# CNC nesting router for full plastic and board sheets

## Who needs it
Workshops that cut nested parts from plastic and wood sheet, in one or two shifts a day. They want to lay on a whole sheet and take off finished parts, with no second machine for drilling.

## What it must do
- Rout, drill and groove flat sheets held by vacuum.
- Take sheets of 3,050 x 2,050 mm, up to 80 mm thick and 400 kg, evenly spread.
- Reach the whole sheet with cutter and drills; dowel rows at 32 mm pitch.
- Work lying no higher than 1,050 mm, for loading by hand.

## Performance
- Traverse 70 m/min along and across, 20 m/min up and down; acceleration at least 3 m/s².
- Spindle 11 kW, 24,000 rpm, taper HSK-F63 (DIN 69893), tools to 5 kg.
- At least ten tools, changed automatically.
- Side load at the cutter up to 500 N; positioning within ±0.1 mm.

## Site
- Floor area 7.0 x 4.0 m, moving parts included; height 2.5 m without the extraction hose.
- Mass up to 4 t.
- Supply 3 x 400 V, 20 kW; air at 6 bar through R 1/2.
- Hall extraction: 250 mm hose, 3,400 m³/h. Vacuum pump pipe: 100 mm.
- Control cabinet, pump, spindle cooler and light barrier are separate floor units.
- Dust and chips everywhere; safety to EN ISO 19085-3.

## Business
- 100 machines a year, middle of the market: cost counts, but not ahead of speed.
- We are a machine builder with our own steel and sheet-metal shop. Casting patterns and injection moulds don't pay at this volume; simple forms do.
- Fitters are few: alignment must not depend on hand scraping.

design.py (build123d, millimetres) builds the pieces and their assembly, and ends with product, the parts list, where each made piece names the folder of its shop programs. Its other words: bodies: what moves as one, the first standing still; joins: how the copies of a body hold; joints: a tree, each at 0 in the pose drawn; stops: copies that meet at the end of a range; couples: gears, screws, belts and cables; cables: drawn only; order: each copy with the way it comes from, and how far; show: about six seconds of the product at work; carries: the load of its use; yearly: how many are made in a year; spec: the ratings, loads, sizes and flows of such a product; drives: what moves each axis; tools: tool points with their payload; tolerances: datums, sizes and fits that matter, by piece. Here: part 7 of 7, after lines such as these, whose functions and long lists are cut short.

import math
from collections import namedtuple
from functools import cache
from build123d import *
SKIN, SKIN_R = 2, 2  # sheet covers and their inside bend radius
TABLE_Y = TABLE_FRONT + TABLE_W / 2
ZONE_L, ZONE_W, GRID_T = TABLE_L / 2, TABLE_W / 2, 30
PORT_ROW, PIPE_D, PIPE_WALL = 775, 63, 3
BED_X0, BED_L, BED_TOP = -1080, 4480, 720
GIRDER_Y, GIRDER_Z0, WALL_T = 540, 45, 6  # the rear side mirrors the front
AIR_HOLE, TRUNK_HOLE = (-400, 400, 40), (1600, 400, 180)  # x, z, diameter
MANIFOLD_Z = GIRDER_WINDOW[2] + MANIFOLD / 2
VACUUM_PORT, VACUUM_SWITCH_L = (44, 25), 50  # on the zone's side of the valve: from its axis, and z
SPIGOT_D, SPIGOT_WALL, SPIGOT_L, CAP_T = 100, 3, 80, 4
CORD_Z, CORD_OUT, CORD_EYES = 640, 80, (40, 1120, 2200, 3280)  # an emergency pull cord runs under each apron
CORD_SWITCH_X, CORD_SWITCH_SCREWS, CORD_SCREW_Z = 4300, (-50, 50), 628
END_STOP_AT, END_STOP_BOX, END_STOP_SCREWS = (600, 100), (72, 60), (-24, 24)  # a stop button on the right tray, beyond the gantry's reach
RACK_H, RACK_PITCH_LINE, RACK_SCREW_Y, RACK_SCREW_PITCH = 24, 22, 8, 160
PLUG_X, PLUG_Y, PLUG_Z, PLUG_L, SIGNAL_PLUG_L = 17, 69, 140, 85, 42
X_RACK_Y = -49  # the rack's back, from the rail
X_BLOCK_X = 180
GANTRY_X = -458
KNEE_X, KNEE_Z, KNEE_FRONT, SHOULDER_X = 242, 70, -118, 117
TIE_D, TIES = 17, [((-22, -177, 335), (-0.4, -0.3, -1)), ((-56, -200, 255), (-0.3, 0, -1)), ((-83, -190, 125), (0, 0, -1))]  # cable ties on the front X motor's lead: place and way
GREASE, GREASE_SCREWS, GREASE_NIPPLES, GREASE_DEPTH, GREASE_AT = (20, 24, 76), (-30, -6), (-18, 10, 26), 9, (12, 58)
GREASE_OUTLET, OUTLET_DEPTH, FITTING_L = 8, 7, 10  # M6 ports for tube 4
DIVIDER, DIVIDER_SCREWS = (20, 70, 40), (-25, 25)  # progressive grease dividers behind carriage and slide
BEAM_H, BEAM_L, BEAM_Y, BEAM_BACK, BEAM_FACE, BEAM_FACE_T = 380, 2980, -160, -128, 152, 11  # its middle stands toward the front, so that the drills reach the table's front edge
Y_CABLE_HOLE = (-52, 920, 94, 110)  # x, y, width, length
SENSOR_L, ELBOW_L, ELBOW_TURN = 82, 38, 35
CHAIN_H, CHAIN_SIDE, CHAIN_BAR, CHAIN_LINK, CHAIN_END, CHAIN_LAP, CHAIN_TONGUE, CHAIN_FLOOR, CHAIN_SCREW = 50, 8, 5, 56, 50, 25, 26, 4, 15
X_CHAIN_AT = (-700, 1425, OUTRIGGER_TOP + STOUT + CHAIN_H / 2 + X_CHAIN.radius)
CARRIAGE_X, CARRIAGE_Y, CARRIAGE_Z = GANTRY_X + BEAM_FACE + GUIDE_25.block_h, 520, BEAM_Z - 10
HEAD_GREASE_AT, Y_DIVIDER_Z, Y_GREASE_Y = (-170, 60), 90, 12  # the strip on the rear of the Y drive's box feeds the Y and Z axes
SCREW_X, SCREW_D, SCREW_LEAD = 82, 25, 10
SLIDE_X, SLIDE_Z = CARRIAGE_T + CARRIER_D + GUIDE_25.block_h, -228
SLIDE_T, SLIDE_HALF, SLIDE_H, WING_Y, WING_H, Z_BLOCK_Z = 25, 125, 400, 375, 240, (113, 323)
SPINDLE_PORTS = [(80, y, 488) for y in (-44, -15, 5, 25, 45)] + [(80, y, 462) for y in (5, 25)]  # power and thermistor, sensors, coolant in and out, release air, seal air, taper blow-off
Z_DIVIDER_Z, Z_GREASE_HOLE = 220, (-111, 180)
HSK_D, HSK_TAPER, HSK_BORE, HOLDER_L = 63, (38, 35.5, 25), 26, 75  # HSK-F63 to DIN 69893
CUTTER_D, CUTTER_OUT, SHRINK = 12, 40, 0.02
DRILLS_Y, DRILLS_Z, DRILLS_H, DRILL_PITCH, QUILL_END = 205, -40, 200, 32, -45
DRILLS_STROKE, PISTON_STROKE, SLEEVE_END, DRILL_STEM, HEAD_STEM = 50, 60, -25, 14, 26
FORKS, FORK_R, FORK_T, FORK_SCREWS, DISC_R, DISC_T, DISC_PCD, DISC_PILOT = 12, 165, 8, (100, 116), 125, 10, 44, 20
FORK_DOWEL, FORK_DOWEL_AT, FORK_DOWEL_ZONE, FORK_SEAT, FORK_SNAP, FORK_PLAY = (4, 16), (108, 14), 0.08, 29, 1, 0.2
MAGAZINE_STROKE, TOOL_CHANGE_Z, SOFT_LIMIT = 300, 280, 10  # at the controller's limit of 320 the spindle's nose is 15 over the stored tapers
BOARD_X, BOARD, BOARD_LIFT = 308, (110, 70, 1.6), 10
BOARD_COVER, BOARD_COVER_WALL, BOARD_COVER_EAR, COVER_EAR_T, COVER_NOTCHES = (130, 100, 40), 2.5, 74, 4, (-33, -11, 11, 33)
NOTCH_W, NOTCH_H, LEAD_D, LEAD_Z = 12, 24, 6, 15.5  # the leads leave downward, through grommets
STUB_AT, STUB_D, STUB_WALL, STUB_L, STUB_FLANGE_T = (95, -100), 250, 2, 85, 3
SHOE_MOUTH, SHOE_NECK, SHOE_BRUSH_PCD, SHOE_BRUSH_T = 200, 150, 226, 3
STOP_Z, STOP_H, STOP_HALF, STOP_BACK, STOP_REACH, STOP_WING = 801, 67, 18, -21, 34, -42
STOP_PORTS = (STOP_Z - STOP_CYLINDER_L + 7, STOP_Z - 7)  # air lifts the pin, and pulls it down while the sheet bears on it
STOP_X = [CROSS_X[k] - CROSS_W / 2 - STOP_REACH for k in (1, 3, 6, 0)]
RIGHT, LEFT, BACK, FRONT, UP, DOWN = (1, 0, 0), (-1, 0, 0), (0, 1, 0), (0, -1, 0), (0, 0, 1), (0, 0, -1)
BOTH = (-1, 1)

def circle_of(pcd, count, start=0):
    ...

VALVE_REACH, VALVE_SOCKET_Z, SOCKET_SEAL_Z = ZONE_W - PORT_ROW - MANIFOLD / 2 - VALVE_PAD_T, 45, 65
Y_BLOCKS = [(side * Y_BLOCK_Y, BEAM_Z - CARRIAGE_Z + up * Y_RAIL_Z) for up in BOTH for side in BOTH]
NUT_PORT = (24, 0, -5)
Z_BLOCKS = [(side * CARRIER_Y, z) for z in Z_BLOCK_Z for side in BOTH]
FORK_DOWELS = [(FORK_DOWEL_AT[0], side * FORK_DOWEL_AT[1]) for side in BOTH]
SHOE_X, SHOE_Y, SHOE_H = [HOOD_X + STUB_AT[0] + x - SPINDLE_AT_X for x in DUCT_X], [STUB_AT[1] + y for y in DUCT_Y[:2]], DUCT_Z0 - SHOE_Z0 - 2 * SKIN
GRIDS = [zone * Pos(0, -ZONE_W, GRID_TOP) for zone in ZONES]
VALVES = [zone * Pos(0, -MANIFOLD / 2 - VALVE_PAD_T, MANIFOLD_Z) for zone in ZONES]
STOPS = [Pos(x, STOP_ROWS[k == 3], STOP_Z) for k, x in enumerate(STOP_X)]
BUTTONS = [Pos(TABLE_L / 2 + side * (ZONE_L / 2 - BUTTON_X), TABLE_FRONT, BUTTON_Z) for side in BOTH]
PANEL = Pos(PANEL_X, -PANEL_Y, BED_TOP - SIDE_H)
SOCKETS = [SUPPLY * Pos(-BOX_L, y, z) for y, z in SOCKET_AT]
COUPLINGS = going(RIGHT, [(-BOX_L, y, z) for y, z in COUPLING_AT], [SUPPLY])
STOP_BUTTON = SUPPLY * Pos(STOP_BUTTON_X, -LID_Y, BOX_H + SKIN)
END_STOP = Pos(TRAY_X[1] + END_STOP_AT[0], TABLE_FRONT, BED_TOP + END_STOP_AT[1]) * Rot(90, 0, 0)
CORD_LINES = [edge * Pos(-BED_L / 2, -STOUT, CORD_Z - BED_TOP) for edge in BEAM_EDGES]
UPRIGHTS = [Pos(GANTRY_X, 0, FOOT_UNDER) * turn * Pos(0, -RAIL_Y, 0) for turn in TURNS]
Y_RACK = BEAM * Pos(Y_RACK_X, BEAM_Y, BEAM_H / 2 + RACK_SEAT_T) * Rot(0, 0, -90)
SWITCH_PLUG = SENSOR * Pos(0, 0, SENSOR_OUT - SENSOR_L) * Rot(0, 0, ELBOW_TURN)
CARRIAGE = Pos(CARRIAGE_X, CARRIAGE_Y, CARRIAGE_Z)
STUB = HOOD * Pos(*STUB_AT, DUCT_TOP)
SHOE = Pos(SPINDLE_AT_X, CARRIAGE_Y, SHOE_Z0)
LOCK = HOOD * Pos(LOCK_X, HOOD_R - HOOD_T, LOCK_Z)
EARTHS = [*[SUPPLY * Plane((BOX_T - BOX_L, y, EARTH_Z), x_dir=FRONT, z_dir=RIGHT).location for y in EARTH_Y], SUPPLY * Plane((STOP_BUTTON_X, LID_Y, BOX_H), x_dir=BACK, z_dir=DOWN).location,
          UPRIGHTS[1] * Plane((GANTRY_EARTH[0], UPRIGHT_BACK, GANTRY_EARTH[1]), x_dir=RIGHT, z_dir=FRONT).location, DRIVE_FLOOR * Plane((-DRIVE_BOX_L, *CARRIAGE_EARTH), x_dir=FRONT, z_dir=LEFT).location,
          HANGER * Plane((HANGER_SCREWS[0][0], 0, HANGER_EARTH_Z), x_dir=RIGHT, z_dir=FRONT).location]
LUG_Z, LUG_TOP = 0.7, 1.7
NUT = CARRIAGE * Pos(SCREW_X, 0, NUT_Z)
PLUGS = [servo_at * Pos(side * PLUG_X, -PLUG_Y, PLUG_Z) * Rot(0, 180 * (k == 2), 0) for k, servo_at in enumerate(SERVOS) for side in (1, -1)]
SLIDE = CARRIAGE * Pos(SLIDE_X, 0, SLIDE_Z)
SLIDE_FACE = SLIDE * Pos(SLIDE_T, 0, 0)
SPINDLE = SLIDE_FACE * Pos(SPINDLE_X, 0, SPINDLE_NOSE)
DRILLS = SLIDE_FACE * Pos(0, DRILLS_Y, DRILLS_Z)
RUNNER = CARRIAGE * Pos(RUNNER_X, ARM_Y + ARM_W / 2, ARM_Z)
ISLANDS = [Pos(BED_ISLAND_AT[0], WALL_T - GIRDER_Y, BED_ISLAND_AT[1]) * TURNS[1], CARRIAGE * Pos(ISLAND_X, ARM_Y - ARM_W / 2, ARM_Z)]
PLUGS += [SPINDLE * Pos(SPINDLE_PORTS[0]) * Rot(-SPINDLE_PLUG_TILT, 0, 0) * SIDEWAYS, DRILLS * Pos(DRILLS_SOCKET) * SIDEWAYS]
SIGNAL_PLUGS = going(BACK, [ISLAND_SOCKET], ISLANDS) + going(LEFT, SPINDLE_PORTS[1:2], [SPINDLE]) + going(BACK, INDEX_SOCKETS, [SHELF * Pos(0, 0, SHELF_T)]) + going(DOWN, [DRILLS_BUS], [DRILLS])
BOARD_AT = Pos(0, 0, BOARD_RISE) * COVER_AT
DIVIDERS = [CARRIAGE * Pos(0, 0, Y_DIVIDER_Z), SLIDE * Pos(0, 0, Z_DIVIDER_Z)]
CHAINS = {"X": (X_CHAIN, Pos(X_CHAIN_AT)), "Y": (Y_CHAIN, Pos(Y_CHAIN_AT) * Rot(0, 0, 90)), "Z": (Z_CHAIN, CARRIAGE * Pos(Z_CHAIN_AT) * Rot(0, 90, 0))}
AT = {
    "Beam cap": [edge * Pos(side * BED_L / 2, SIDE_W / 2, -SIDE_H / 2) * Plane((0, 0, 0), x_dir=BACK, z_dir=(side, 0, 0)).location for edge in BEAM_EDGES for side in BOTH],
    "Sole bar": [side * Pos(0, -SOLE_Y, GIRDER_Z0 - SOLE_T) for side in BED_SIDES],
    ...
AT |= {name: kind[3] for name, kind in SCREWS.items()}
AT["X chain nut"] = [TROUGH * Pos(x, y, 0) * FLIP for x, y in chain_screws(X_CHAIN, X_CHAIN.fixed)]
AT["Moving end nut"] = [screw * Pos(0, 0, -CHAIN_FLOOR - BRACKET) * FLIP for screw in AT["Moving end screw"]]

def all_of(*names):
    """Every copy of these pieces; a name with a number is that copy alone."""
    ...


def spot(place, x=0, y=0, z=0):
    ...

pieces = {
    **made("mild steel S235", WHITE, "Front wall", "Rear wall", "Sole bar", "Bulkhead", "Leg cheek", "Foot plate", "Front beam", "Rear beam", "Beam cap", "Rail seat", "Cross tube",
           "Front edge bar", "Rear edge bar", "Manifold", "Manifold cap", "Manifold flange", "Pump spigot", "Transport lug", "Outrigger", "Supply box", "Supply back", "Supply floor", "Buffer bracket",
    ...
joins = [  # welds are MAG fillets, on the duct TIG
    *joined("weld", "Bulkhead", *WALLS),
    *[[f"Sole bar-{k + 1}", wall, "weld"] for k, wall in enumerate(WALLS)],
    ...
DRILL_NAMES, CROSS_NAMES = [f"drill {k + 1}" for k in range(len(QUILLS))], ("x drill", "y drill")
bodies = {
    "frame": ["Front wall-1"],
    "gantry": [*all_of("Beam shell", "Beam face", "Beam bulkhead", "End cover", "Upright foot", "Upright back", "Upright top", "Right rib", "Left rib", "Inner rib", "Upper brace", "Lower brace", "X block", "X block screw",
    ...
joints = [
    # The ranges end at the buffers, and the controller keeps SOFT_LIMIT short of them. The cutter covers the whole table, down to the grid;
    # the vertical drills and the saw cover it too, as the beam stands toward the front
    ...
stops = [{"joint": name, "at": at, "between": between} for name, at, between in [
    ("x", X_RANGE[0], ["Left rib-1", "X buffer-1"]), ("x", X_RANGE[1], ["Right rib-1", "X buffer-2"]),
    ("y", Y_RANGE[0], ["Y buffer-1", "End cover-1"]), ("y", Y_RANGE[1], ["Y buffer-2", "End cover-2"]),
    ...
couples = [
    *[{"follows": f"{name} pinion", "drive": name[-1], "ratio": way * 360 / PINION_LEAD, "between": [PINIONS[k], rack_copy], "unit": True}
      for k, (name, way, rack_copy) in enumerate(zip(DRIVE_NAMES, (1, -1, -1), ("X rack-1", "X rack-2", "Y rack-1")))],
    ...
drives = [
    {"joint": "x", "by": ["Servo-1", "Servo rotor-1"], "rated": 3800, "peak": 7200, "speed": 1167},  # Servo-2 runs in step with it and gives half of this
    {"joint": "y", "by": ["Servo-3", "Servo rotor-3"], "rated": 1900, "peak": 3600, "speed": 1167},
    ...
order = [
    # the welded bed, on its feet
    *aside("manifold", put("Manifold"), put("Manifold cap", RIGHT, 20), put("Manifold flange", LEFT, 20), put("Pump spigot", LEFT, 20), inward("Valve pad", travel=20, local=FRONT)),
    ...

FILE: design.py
# ---------------------------------------------------------------- cables
# The cabinet with its hand unit, the light barrier, the vacuum pump and the cooler stand apart and are left out; their leads end at the two supply sockets, their hoses at the spigot and the two couplings.
# Rails, from the cabinet's 3 x 400 V feed (20 kW), with its main switch and 40 A fuses:
#   400 V motor outputs and 48 V 10 A from a power unit, socket 1 (35 A contacts); 24 V 10 A from a power unit, socket 2, with feedback, the safety loops and the RS-485 bus
#   earth: 10 mm2 green-yellow from socket 1 to its stud in the supply box, from studs of their own to gantry, carriage and lid, and from the carriage to the duct; each motor lead carries its own earth core
#   the stub is bonded to the duct by its four screws, and the hose's wire is bared and clamped onto the stub
# Motors, each with its driver in the cabinet:
#   front X, rear X and Y servo: an amplifier each, 5 A rated and 15 A peak; orange 4 x 1.5 mm2, and a green encoder lead
#   Z servo: amplifier 4 A rated and 12 A peak, with the brake's 24 V 0.8 A output; orange 4 x 1.5 + 2 x 1 mm2, and a green encoder lead
#   spindle: inverter 25 A rated and 32 A peak, with brake resistor; orange 4 x 4 + 2 x 0.5 mm2, whose pair takes the winding's thermistor to the inverter; two coolant hoses
#   drill block: the inverter's second contactor with a 4 A motor breaker; grey 4 x 1 mm2, and a bus lead from the head's valve island to its valves, one for each piston
#   index motor: built-in driver, 2.6 A rated and 5.6 A peak at 48 V; its own grey lead, 2 x 1.5 mm2, with an 8 A breaker in the cabinet
# Head: one grey lead (24 V 2 x 0.75 mm2, 2 A breaker; bus) to the head board, which reads the spindle's clamp sensors, and whose self-resetting fuses feed the valve island and the drill valves (0.6 A),
#   those sensors (0.05 A) and the index motor's logic and brake (0.5 A)
# Bed: valve island (24 V 0.25 A; four zone valves, and each stop up and down), two field buttons, pressure switch and X home switch, on the cabinet's inputs
# The zones' vacuum switches and the position switches of the stops and the magazine go to their valve island's inputs
# Interlocks: lost vacuum in a chosen zone, a stop pin that is up, low air, the thermistor, or the flow switch in the cooler's return bars the start, and stops feed and spindle
# Safety relay, two channels each: the stop buttons at both ends of the bed, on the cabinet and on the hand unit; the pull cords along both sides; the hood's guard lock (24 V 0.3 A);
#   the light barrier round the machine, 1500 from the aprons and 1700 at the front, where the head travels farther past them, so that the gantry stands before anyone is at the table or its field buttons, and starts again only from outside
#   Each gives a stop of category 1: the amplifiers brake the axes and the inverter brakes spindle (2 s) and drill block; the contactors open at standstill, or after 6 s; the vacuum stays on
#   A standstill monitor on the inverter's output releases the guard lock
# Overtravel: the amplifiers watch position and speed on the safety encoders, apart from the controller, and brake an axis that is faster than 200 mm/s at 10 from a buffer, or too fast to get there;
# Air: 6 bar from the blue hose through the air unit to both valve islands; the head's gives the spindle release air, seal air and taper blow-off
# Grease: a strip on each upright feeds its blocks and rack; the one on the Y drive's box feeds the Y rack and, through two dividers, the Y blocks, the Z blocks and the ball nut


def cable(d, colour, *runs):
    through = [[body, [round(v, 1) for v in Vector(point)], [round(v, 3) for v in Vector(way).normalized()]] for run in runs for body, point, way in run]
    return {"d": d, "finish": f"{colour} rubber", "through": through}


def laid(body, radius, *corners):
    """Straight runs between corners, which are rounded."""
    corners = [Vector(corner) for corner in corners]
    ways = [(b - a).normalized() for a, b in zip(corners, corners[1:])]
    run = [(body, corners[0], ways[0])]
    for corner, a, b in zip(corners[1:], ways, ways[1:]):
        reach = radius * math.tan(math.radians(a.get_angle(b)) / 2)
        run += [(body, point, way) for point, way in ((corner - a * reach, a), (corner + b * reach, b)) if (point - run[-1][1]).length > 2]
    return run + [(body, corners[-1], ways[-1])] * ((corners[-1] - run[-1][1]).length > 2)


def draped(body, *points):
    """A free curve through points."""
    points = [Vector(point) for point in points]
    return [(body, here, (after - here).normalized() + (here - before).normalized() if before != here != after else after - before)
            for before, here, after in zip([points[0], *points], points, [*points[1:], points[-1]])]


def within(place, run):
    """A run that is given from a place."""
    return [(body, spot(place, *point), Vector(spot(place, *way)) - place.position) for body, point, way in run]


def lane(stations, u, v):
    """One cable of a bundle, u across it and v out of its plane."""
    return [(body, Vector(point) + side * u + Vector(way).normalized().cross(side) * v, way) for body, point, way, across in stations for side in [Vector(across).normalized()]]


def chain_way(axis, fixed, moving):
    (chain, place), links = CHAINS[axis], f"{axis.lower()} chain"
    r = chain.radius
    run = [(fixed, (chain.fixed - CHAIN_END / 2, 0, -r), LEFT), (links, (0, 0, -r), LEFT), (links, (-r, 0, 0), UP), (links, (0, 0, r), RIGHT), (moving, (chain.moving - CHAIN_END / 2, 0, r), RIGHT)]
    return [(*station, Vector(spot(place, 0, 1, 0)) - place.position) for station in within(place, run)]


def off(point, x=0, y=0, z=0):
    return Vector(point) + Vector(x, y, z)


def socket_pin(socket, k):
    return [("frame", spot(SOCKETS[socket], 22, 16 * (k % 2) - 8, 48 - 16 * (k // 2)), RIGHT)]


# The bundle's stations: body, point, way, and the way across it
IN_BOX = [("frame", (-1130, -340, 480), RIGHT, FRONT), ("frame", (-520, TABLE_Y, 480), RIGHT, FRONT)]
TO_X_CHAIN = [("frame", (1400, TABLE_Y, 480), RIGHT, FRONT), ("frame", (TRUNK_HOLE[0], 180, 470), BACK, RIGHT), ("frame", (TRUNK_HOLE[0], GIRDER_Y, TRUNK_HOLE[1]), BACK, RIGHT),
              ("frame", (TRUNK_HOLE[0], 1215, 357), BACK, RIGHT), ("frame", (1390, X_CHAIN_AT[1], 357), LEFT, BACK), *chain_way("X", "frame", "gantry"), ("gantry", (-300, 1425, 730), UP, BACK)]
UP_UPRIGHT = [("gantry", (-380, 1400, 900), (-0.6, -0.3, 0.75), (-0.45, 0.89, 0)), ("gantry", (GANTRY_X, 1335, 1040), (0, -0.4, 0.9), LEFT), ("gantry", (GANTRY_X, 1278, 1195), UP, LEFT),
              ("gantry", (-490, 1120, 1350), (0, -1, 0.15), LEFT)]
TO_Y_CHAIN = [("gantry", (GANTRY_X + Y_CABLE_HOLE[0], Y_CABLE_HOLE[1] + 15, 1560), (0, -0.7, 0.7), LEFT), *chain_way("Y", "gantry", "carriage")]
ROUND_Y_MOTOR = [("carriage", (-435, 720, 1830), RIGHT, BACK), ("carriage", (-310, 600, 1812), FRONT, RIGHT), ("carriage", (-292, 440, 1798), FRONT, RIGHT)]
TO_SLIDE = [("carriage", (-244, 335, 1858), UP, BACK), *chain_way("Z", "carriage", "slide")]
TO_GANTRY = IN_BOX + TO_X_CHAIN
TO_CARRIAGE = TO_GANTRY + UP_UPRIGHT + TO_Y_CHAIN
TO_HEAD = TO_CARRIAGE + ROUND_Y_MOTOR
THICK, THIN = -7, 6  # the bundle's two layers

PLUG_ENDS = [spot(plug, z=-PLUG_L) for plug in PLUGS]
ISLAND_TOP = [lambda x, y=39, island=island: spot(island, x, -y, 37) for island in ISLANDS]
STOP_OUTLETS = [[ISLAND_TOP[0](-35 + 14 * k) for k in range(len(STOPS))], [ISLAND_TOP[0](x, y) for x in (21, 35) for y in (46, 32)]]  # up, down
BOARD_WAYS = [spot(BOARD_AT, x, BOARD[1] / 2, LEAD_Z) for x in COVER_NOTCHES]
SIGNAL_ENDS = [spot(plug, z=SIGNAL_PLUG_L) for plug in SIGNAL_PLUGS]
SPINDLE_ENDS = [PLUG_ENDS[8], SIGNAL_ENDS[2], *[off(spot(SPINDLE, *port), 10) for port in SPINDLE_PORTS[2:]]]
LUG_ENDS = [spot(earth, 0, 24, LUG_Z + 3.5) for earth in EARTHS]
OUTLETS = [spot(fitting, z=FITTING_L) for fitting in AT["Grease fitting"]]
CORD_SWITCHES = [spot(switch, 20, -30, -20) for switch in AT["Cord switch"]]
POWER, FEEDBACK, SIGNAL, AIR, EARTH, SAFETY = "#e8680f", "#3f9b3a", "#74777a", "#1f6fc0", "#9db82a", "#d8c020"


def from_stud(k):
    return laid("frame", 25, LUG_ENDS[k], off(LUG_ENDS[k], z=-50), off(LUG_ENDS[k], 200, 0, -50))


def along_beam(x):
    """To the front upright, and down its slot."""
    return laid("gantry", 110, (GANTRY_X + x, 1000, 1340), (GANTRY_X + x, -1277, 1340), (GANTRY_X + x, -1277, 1172))


def into_spindle(port):
    end, x = SPINDLE_ENDS[port], 124 + 8 * (port % 5)
    _, y, z = end
    return [("slide", (x - 35, 385, 1595), (0.55, 0.6, -0.55)), *laid("slide", 26, (x, y - 45, z), (x, y, z), end)]


def from_board(k, y, z):
    """Down through a grommet, out to y, and up to z."""
    x, near, _ = BOARD_WAYS[k]
    return [BOARD_WAYS[k], (x, near, 1374), (x, y, 1374), (x, y, z)]


def from_island(x, rise, to_x, to_y):
    """From the top of the head's valve island to the Z chain."""
    top = ISLAND_TOP[1](x)
    return laid("carriage", 20, top, off(top, z=rise), (-150, top[1], top[2] + rise), (to_x, to_y, top[2] + rise), (to_x, to_y, 1780))


def to_index(plug, radius, *corners):
    """Round the duct and up its wall, midway along the magazine's stroke; from there the lead swings with the runner."""
    end, (_, y, z) = SIGNAL_ENDS[plug], corners[-1]
    x, above = end[0] - MAGAZINE_STROKE / 2, off(end, 0, -30, 30)
    return laid("carriage", radius, *corners, (128, y, z), (128, 325, z), (x, 325, z), (x, 325, 1860), (x, above.Y, 1860), (x, above.Y, 1830)) + [("runner", above, DOWN), ("runner", end, BACK)]


def grease_line(body, place, *corners):
    return cable(4, "clear", within(place, laid(body, 12, *corners)))


def to_socket(k, y, z):
    """From inside the girder back to the signal socket."""
    return [("frame", (-1050, y, z), LEFT), ("frame", socket_pin(1, k)[0][1], LEFT)]

cables = [
    # motors and encoders
    cable(14, POWER, socket_pin(0, 0), lane(TO_GANTRY + UP_UPRIGHT, -53, THICK), along_beam(-8), within(UPRIGHTS[0], [*[("gantry", *tie) for tie in TIES],
          ("gantry", (-33, -180, 72), RIGHT), ("gantry", (PLUG_X, -172, 125), UP)]), [("gantry", PLUG_ENDS[0], UP)]),
    cable(8, FEEDBACK, socket_pin(1, 0), lane(TO_GANTRY + UP_UPRIGHT, -53, THIN), along_beam(-24), within(UPRIGHTS[0], [("gantry", (-73, -174, 180), DOWN), ("gantry", (-45, -172, 150), RIGHT)]), [("gantry", PLUG_ENDS[1], UP)]),
    cable(14, POWER, socket_pin(0, 1), lane(TO_GANTRY, 53, THICK), [("gantry", (-400, 1385, 850), (-0.65, -0.68, 0.3)), ("gantry", PLUG_ENDS[2], UP)]),
    cable(8, FEEDBACK, socket_pin(1, 1), lane(TO_GANTRY, 53, THIN), [("gantry", (-375, 1380, 850), (-0.55, -0.75, 0.3)), ("gantry", PLUG_ENDS[3], UP)]),
    cable(14, POWER, socket_pin(0, 2), lane(TO_CARRIAGE, -33, THICK), [("carriage", (-460, 670, 1950), (0.1, 0, 1)), ("carriage", (-398, 630, 2085), (0.9, -0.45, 0)), ("carriage", off(PLUG_ENDS[4], z=45), DOWN), ("carriage", PLUG_ENDS[4], DOWN)]),
    cable(8, FEEDBACK, socket_pin(1, 2), lane(TO_CARRIAGE, -33, THIN), [("carriage", (-420, 660, 1960), (0.1, 0, 1)), ("carriage", (-365, 600, 2060), (0.6, -0.8, 0)), ("carriage", off(PLUG_ENDS[5], z=40), DOWN), ("carriage", PLUG_ENDS[5], DOWN)]),
    *[cable(d, colour, socket_pin(k, 3), lane(TO_CARRIAGE, u, v), [("carriage", (-400, PLUG_ENDS[6 + k][1], 1900), (1, 0, 0.4)), ("carriage", off(PLUG_ENDS[6 + k], -50, 0, 130), RIGHT),
            ("carriage", off(PLUG_ENDS[6 + k], z=80), DOWN), ("carriage", PLUG_ENDS[6 + k], DOWN)]) for k, (d, colour, u, v) in enumerate(((14, POWER, -18, THICK), (8, FEEDBACK, -22, THIN)))],
    cable(14, POWER, socket_pin(0, 4), lane(TO_HEAD + TO_SLIDE, -3, THICK), within(PLUGS[8], [("slide", (0, 0, -PLUG_L), UP)])),
    cable(10, SIGNAL, socket_pin(0, 5), lane(TO_HEAD + TO_SLIDE, 10, THICK), [("slide", (112, 470, 1600), BACK), ("slide", (112, 610, 1560), (0, 0.7, -0.7)), ("slide", PLUG_ENDS[9], BACK)]),
    *[cable(8, "clear", [("frame", spot(COUPLINGS[k], z=-26), RIGHT)], lane(TO_HEAD + TO_SLIDE, u, THIN), into_spindle(2 + k)) for k, u in enumerate((-12, -3))],
    # the head's board and valves
    cable(LEAD_D, SIGNAL, socket_pin(1, 4), lane(TO_HEAD, 22, THICK), [("carriage", (-219, 380, 1790), (0.95, -0.15, -0.25))],
          laid("carriage", 20, (-164, 370, 1720), (-164, 244, 1620), *from_board(0, 244, 1620)[::-1])),
    cable(8, SIGNAL, socket_pin(0, 6), lane(TO_HEAD, 8, THIN), [("carriage", (-219, 368, 1806), (0.9, -0.3, -0.25))],
          to_index(4, 26, (-150, 360, 1740), (-150, 232, 1640))),
    cable(6, SAFETY, socket_pin(1, 11), lane(TO_CARRIAGE, 18, THIN), [("carriage", (-480, 700, 1880), (0.6, 0.8, 0))],
          laid("carriage", 20, (-380, 755, 1850), (-300, 755, 1840), (-222, 763, 1840), (-215, 905, 1840), spot(LOCK, 0, -14, 280), spot(LOCK, 0, -14, 45))),
    cable(6, EARTH, [("carriage", LUG_ENDS[6], UP), ("carriage", off(LUG_ENDS[6], -12, 20, 80), UP)], lane(ROUND_Y_MOTOR, 28, THIN), [("carriage", (-219, 392, 1800), (0.95, -0.15, -0.25))],
          laid("carriage", 20, (-178, 380, 1740), (-178, 256, 1660), (LUG_ENDS[7][0], 256, 1660), off(LUG_ENDS[7], z=60), LUG_ENDS[7])),
    cable(10, AIR, within(PANEL, laid("frame", 40, (60, 70, -195), (60, 300, -195))), laid("frame", 90, (AIR_HOLE[0] + 8, -600, AIR_HOLE[1]), (AIR_HOLE[0] + 8, -330, AIR_HOLE[1]), (-100, -54, 487), (200, -54, 487)),
          lane(TO_HEAD[len(IN_BOX):], 34, THICK), [("carriage", (-226, 372, 1792), (0.85, -0.45, -0.2)), ("carriage", (-140, 320, 1710), (0, -0.3, -1)), ("carriage", ISLAND_TOP[1](-35), DOWN)]),
    cable(LEAD_D, SIGNAL, laid("carriage", 20, *from_board(1, SIGNAL_ENDS[1][1] - 28, SIGNAL_ENDS[1][2]), off(SIGNAL_ENDS[1], y=-28), SIGNAL_ENDS[1])),
    cable(LEAD_D, SIGNAL, laid("carriage", 20, *from_board(2, 258, 1590), (-150, 258, 1590), (-229, 341, 1600), (-229, 341, 1780)), lane(TO_SLIDE, 6, THIN), into_spindle(1)),
    cable(LEAD_D, SIGNAL, to_index(3, 20, *from_board(3, 264, 1560))),
    *[cable(6, AIR, from_island(*start), lane(TO_SLIDE, u, v), into_spindle(4 + k))
      for k, (start, u, v) in enumerate((((-21, 28, -219, 340), 13, THIN), ((21, 52, -219, 314), -21, THIN), ((35, 60, -209, 360), 20, THICK)))],
    cable(6, AIR, from_island(-7, 36, -209, 350), lane(TO_SLIDE, 20, THIN),
          [("slide", (138, 470, 1600), BACK), ("slide", (138, 720, 1460), (-0.15, 0.45, -0.9)), ("slide", spot(DRILLS, 220, 70, DRILLS_H), DOWN)]),
    cable(6, SIGNAL, from_island(7, 44, -199, 318), lane(TO_SLIDE, -17, THICK),
          [("slide", (126, 470, 1600), BACK), ("slide", (126, 770, 1490), (0, 0.5, -0.85)), ("slide", SIGNAL_ENDS[5], DOWN)]),
    *[cable(3, SIGNAL, laid("carriage", 12, spot(ISLANDS[1], 35 + 8 * k, -11, -40), spot(ISLANDS[1], 35 + 8 * k, -11, -60), spot(RUNNER, -400, 8 - 4 * k, -60), spot(RUNNER, x, 8 - 4 * k, -60), spot(RUNNER, x, 8 - 4 * k, -30)))
      for k, x in enumerate((-MAGAZINE_STROKE, 0))],
    *[cable(6, AIR, laid("carriage", 20, spot(ISLANDS[1], 7 + 14 * k, -39, -37), spot(ISLANDS[1], 7 + 14 * k, -39, -68), spot(RUNNER, -440, 22 - 8 * k, -68), spot(RUNNER, x, 22 - 8 * k, -68), spot(RUNNER, x, 22 - 8 * k, -30)))
      for k, x in enumerate((-MAGAZINE_STROKE - 75, 75))],
    # cable ties, home switch and grease lines
    *[cable(2.5, "black", within(UPRIGHTS[0] * Plane(at, z_dir=way).location, [("gantry", (x, y, 0), (-y, x, 0)) for x, y in (circle_of(TIE_D, 6) * 2)[:7]])) for at, way in TIES],
    cable(5, SIGNAL, socket_pin(1, 5), lane(TO_GANTRY + UP_UPRIGHT, -43, THIN), along_beam(12), within(UPRIGHTS[0], draped("gantry", (5, -190, 300), (8, -198, 160), (28, -224, 30), (40, -224, -45), (18, -196, -92))),
          within(SWITCH_PLUG, [("gantry", (ELBOW_L, 0, -13), LEFT)])),
    *[grease_line("gantry", upright, (x, start, z), (x, y, z), *rest) for upright in UPRIGHTS for x, start in [(KNEE_X + GREASE_OUTLET, GREASE_AT[0] + GREASE[1] / 2 + FITTING_L)]
      for z, y, rest in zip([GREASE_AT[1] + z for z in GREASE_NIPPLES], (48, 52, 56), [
          [(x, 48, -15), (70, 48, -15), (70, 20, -9), (70, X_RACK_Y, -9), (70, X_RACK_Y - RACK_PITCH_LINE, -15)],  # over the rail, and onto the rack's teeth
          *[[(x, y, -9), (side * 95, y, -9), (side * 95, 0, -9), (side * (X_BLOCK_X - 56.7), 0, -9)] for side, y in ((1, 52), (-1, 56))]])],
    grease_line("carriage", Pos(), OUTLETS[8], off(OUTLETS[8], 14), spot(Y_RACK, BEAM_Y - OUTLETS[8][1], -RACK_PITCH_LINE - 32, RACK_H / 2), spot(Y_RACK, BEAM_Y - OUTLETS[8][1], -RACK_PITCH_LINE, RACK_H / 2)),
    grease_line("carriage", Pos(), OUTLETS[7], (CARRIAGE_X - 10, *OUTLETS[7][1:]), (CARRIAGE_X - 10, OUTLETS[7][1], 1600), spot(DIVIDERS[0], -4, 60, 132), spot(DIVIDERS[0], -4, 60), spot(DIVIDERS[0], -4, DIVIDER[1] / 2)),
    *[grease_line("carriage", CARRIAGE, (-10, across, Y_DIVIDER_Z + math.copysign(DIVIDER[2] / 2, z)), (-10, across, z), (-10, y - math.copysign(50, y), z)) for y, z in Y_BLOCKS for across in [math.copysign(Y_GREASE_Y, y)]],
    cable(4, "clear", laid("carriage", 12, OUTLETS[6], off(OUTLETS[6], 40), off(OUTLETS[6], 40, 0, 85)), lane(ROUND_Y_MOTOR[1:], 36, THIN), lane(TO_SLIDE, -23, THICK),
          within(SLIDE_FACE, laid("slide", 12, (150, -150, 470), (140, Z_GREASE_HOLE[0], 420), (45, Z_GREASE_HOLE[0], 400), (45, *Z_GREASE_HOLE), (-SLIDE_T - 15, *Z_GREASE_HOLE), (-SLIDE_T - 15, 0, Z_GREASE_HOLE[1]),
                                  (-SLIDE_T - 15, 0, Z_DIVIDER_Z - DIVIDER[2] / 2)))),
    *[grease_line("slide", SLIDE, (-10, math.copysign(DIVIDER[1] / 2, y), Z_DIVIDER_Z + 10 * up), (-10, y, Z_DIVIDER_Z + 10 * up), (-10, y, z - 50 * up)) for y, z in Z_BLOCKS for up in [math.copysign(1, z - Z_DIVIDER_Z)]],
    grease_line("slide", Pos(), spot(DIVIDERS[1], -10, 0, DIVIDER[2] / 2), spot(NUT, SLIDE_X - SCREW_X - 10, *NUT_PORT[1:]), off(spot(NUT, *NUT_PORT), 8)),
    # pull cords, the right end's stop button, and their leads
    *[cable(4, "red", within(line, laid("frame", 0, (CORD_EYES[0], -CORD_OUT, -5), (CORD_SWITCH_X - 60, -CORD_OUT, 0)))) for line in CORD_LINES],
    *[cable(7, SAFETY, laid("frame", 25, end, (*end[:2], 570), (x, side * 1150, 570), (x, side * 930, 570), (x, side * 930, 770), (x, y, 770), (x, y, 585), (-900, y, 585)), to_socket(12 + k, y, 585))
      for k, (end, side, x, y) in enumerate(zip(CORD_SWITCHES, BOTH, (2850, 250), (-330, -320)))],
    cable(7, SAFETY, laid("frame", 25, spot(END_STOP, 0, -END_STOP_BOX[0] / 2, 30), spot(END_STOP, 0, 555 - BED_TOP - END_STOP_AT[1], 30), (CORD_SWITCHES[0][0] + 60, -1150, 555), off(CORD_SWITCHES[0], -40, 0, -65), off(CORD_SWITCHES[0], -40))),
    *[cable(4, SIGNAL, laid("frame", 14, end, off(end, y=18 * side), (end[0], end[1] + 18 * side, 456 + 5 * k), (end[0] - 100, end[1] + 18 * side, 456 + 5 * k), (end[0] - 100, -445 - 5 * k, 456 + 5 * k), (-150, -445 - 5 * k, 456 + 5 * k),
                            spot(ISLANDS[0], -35 + 8 * k, -11, -80), spot(ISLANDS[0], -35 + 8 * k, -11, -40)))
      for k, switch in enumerate(AT["Vacuum switch"]) for end, side in [(spot(switch, z=VACUUM_SWITCH_L), BOTH[k % 2])]],
    # the bed
    cable(6, EARTH, laid("frame", 20, LUG_ENDS[0], off(LUG_ENDS[0], z=-46), off(LUG_ENDS[0], 66, 0, -92), spot(SOCKETS[0], 80, 8, -16), spot(SOCKETS[0], 22, 8, -16))),
    cable(6, EARTH, from_stud(1), lane(TO_GANTRY, 42, THIN), [("gantry", (-366, 1350, 915), FRONT)], laid("gantry", 25, off(LUG_ENDS[5], 0, 80, 50), off(LUG_ENDS[5], z=50), LUG_ENDS[5])),
    cable(6, EARTH, from_stud(2), lane(TO_CARRIAGE, 28, THIN), [("carriage", off(LUG_ENDS[6], -30, 0, 70), DOWN), ("carriage", LUG_ENDS[6], DOWN)]),
    cable(6, EARTH, laid("frame", 25, LUG_ENDS[3], off(LUG_ENDS[3], z=-120), off(LUG_ENDS[3], 220, 0, -120), off(LUG_ENDS[4], 120), LUG_ENDS[4])),
    cable(7, SAFETY, laid("frame", 30, spot(STOP_BUTTON, z=-45), spot(STOP_BUTTON, z=-100), spot(STOP_BUTTON, 70, 0, -100), spot(SOCKETS[1], 150, -8, 0), spot(SOCKETS[1], 22, -8, 0))),
    *[cable(5, SIGNAL, laid("frame", 40, spot(button, y=43.5), spot(button, y=610 + 8 * k), spot(button, y=610 + 8 * k, z=-290), (-900, -435 + 8 * k, 509)), to_socket(7 + k, -435 + 8 * k, 509)) for k, button in enumerate(BUTTONS)],
    cable(7, SIGNAL, laid("frame", 25, SIGNAL_ENDS[0], off(SIGNAL_ENDS[0], y=32), (-420, -404, 560), (-520, -420, 540), (-600, -420, 540)), to_socket(9, -420, 540)),
    cable(5, SIGNAL, within(PANEL, laid("frame", 30, (85, 70, -205), (85, 200, -205))), laid("frame", 30, (AIR_HOLE[0], -600, AIR_HOLE[1] - 12), (AIR_HOLE[0], -420, AIR_HOLE[1] - 12), (-600, -420, 388)), to_socket(10, -420, 388)),
    cable(10, AIR, within(PANEL, [("frame", (40, 50, -235), DOWN)]), draped("frame", (-430, -960, 200), (-436, -900, 60), (-430, -780, 20), (-420, -690, 130), (-410, -640, 330))[1:],
          laid("frame", 32, (AIR_HOLE[0] - 8, -560, AIR_HOLE[1] + 5), (AIR_HOLE[0] - 8, -495, AIR_HOLE[1] + 5), spot(ISLANDS[0], 35, -39, -130), spot(ISLANDS[0], 35, -39, -37))),
    *[cable(6, AIR, laid("frame", 25, spot(ISLANDS[0], 21 - 14 * k, -39, -37), spot(ISLANDS[0], 21 - 14 * k, -39, -90), (-100, -140 - 8 * k, 440), (x - 130, -140 - 8 * k, 440), (x - 130, y, 440), (x - 130, y, z), (x - 46, y, z)))
      for k, (x, y, z) in enumerate(spot(valve, 0, -VALVE_REACH, -90) for valve in VALVES)],
    *[cable(6, AIR, laid("frame", 25, top, off(top, z=rise), (-150, run + 8 * k, 560), (x - back, run + 8 * k, 560), (x - back, run + 8 * k, z), (x - back, y, z), (x - STOP_HALF, y, z)))
      for z, outlets, rise, run, back in zip(STOP_PORTS, STOP_OUTLETS, (40, 70), (-380, -412), (70, 55)) for k, (top, (x, y, _)) in enumerate(zip(outlets, map(spot, STOPS[:3])))],
    *[cable(6, AIR, laid("frame", 22, top, off(top, z=rise), (STOP_X[3] + x, top[1], 640), (STOP_X[3] + x, top[1], z), spot(STOPS[3], 0, -STOP_HALF, z - STOP_Z)))
      for z, (*_, top), rise, x in zip(STOP_PORTS, STOP_OUTLETS, (40, 70), (10, 4))],
    *[cable(3, SIGNAL, laid("frame", 25, spot(ISLANDS[0], -35 + 14 * k, -11, 40), spot(ISLANDS[0], -35 + 14 * k, -11, 90), (-150, -350 + 5 * k, 570), (x - 85, -350 + 5 * k, 570), (x - 85, -350 + 5 * k, 775), (x - 85, y, 775), (x - STOP_HALF, y, 775)))
      for k, (x, y, _) in enumerate(spot(stop) for stop in STOPS[:3])],
    cable(3, SIGNAL, laid("frame", 22, spot(ISLANDS[0], 7, -11, 40), spot(ISLANDS[0], 7, -11, 110), (STOP_X[3] + 10, -515, 650), (STOP_X[3] + 10, -515, 778), spot(STOPS[3], 10, -STOP_HALF, 778 - STOP_Z))),
    # the air supply, across the floor
    cable(14, AIR, within(PANEL, [("frame", (215, 45, -195), RIGHT), ("frame", (268, 100, -200), BACK), ("frame", (275, 160, -270), (0.1, 0, -1))]),
          draped("frame", (-175, -900, 260), (-150, -915, 140), (-60, -925, 34), (60, -945, 13), (250, -895, 9), (430, -900, 9), (560, -1010, 9), (790, -1105, 9), (1040, -1190, 9), (1360, -1278, 9), (1635, -1205, 9),
                 (1800, -1010, 9), (1740, -830, 23), (1640, -950, 23), (1720, -1195, 23), (1865, -1110, 9), (1880, -800, 9), (1765, -615, 9), (1700, -760, 9), (1830, -740, 23), (1910, -550, 9), (1930, -300, 9))[1:]),
]

product = {
    "name": "Gantry nesting router",
    "yearly": 100,
    "pieces": pieces,
    "bodies": bodies,
    "joins": joins,
    "joints": joints,
    "stops": stops,
    "couples": couples,
    "drives": drives,
    "tools": [{"on": "Spindle shaft-1", "at": spot(SPINDLE, z=-HOLDER_L - CUTTER_OUT), "payload_kg": 5}],
    "tolerances": {
        # Each of these pairs is clamped and set square on the bench, and its dowel holes are then reamed through both
        "together": [["Carriage plate", "Rail carrier"], ["Carriage plate", "Magazine arm"]],
        # A spare fork goes on the dowels of any pocket
        "Magazine disc": {"features": [{"at": spot(Rot(0, 0, 360 * k / FORKS), x, y, DISC_T / 2), "position": FORK_DOWEL_ZONE} for k in range(FORKS) for x, y in FORK_DOWELS]},
    },
    "cables": cables,
    "order": order,
    "show": [
        {"move": {"z": TOOL_CHANGE_Z}, "seconds": 0.9},
        {"move": {"magazine": MAGAZINE_STROKE}, "seconds": 0.6},
        {"move": {"magazine": 0}, "seconds": 0.6},
        {"move": {"x": 900, "y": -1200, "z": 200, "index": 90, "spindle": 720}, "seconds": 1.2},
        {"move": {"z": -5, "spindle": 1440}, "seconds": 0.6},
        {"move": {"x": 2500, "spindle": 3240}, "seconds": 1.4, "steady": True},
        {"move": {"y": 200, "spindle": 4680}, "seconds": 1.2, "steady": True},
        {"move": {"z": 60, "spindle": 5040}, "seconds": 0.3},
        {"move": {"drills": DRILLS_STROKE, **{f"{name} piston": PISTON_STROKE for name in DRILL_NAMES[:6:2]}}, "seconds": 0.3},
        {"move": {"z": 45, "drill gear": 360}, "seconds": 0.4},
    ],
    "carries": [{"on": all_of("Spoilboard"), "newtons": 4000}],
    "spec": {"grams": 3200000, "volts": 400, "watts": 20000,
             "flows": [{"of": "air", "in": spot(GRIDS[0], 0, PORT_ROW, -2 * GRID_T), "out": [BED_X0 - SPIGOT_L / 2, TABLE_Y, MANIFOLD_Z], "bore": 45},
                       {"of": "air", "in": spot(SHOE, SHOE_MOUTH / 2 - 20, 0, SKIN + SHOE_H / 2), "out": spot(STUB, z=STUB_L), "bore": 70}]},
}
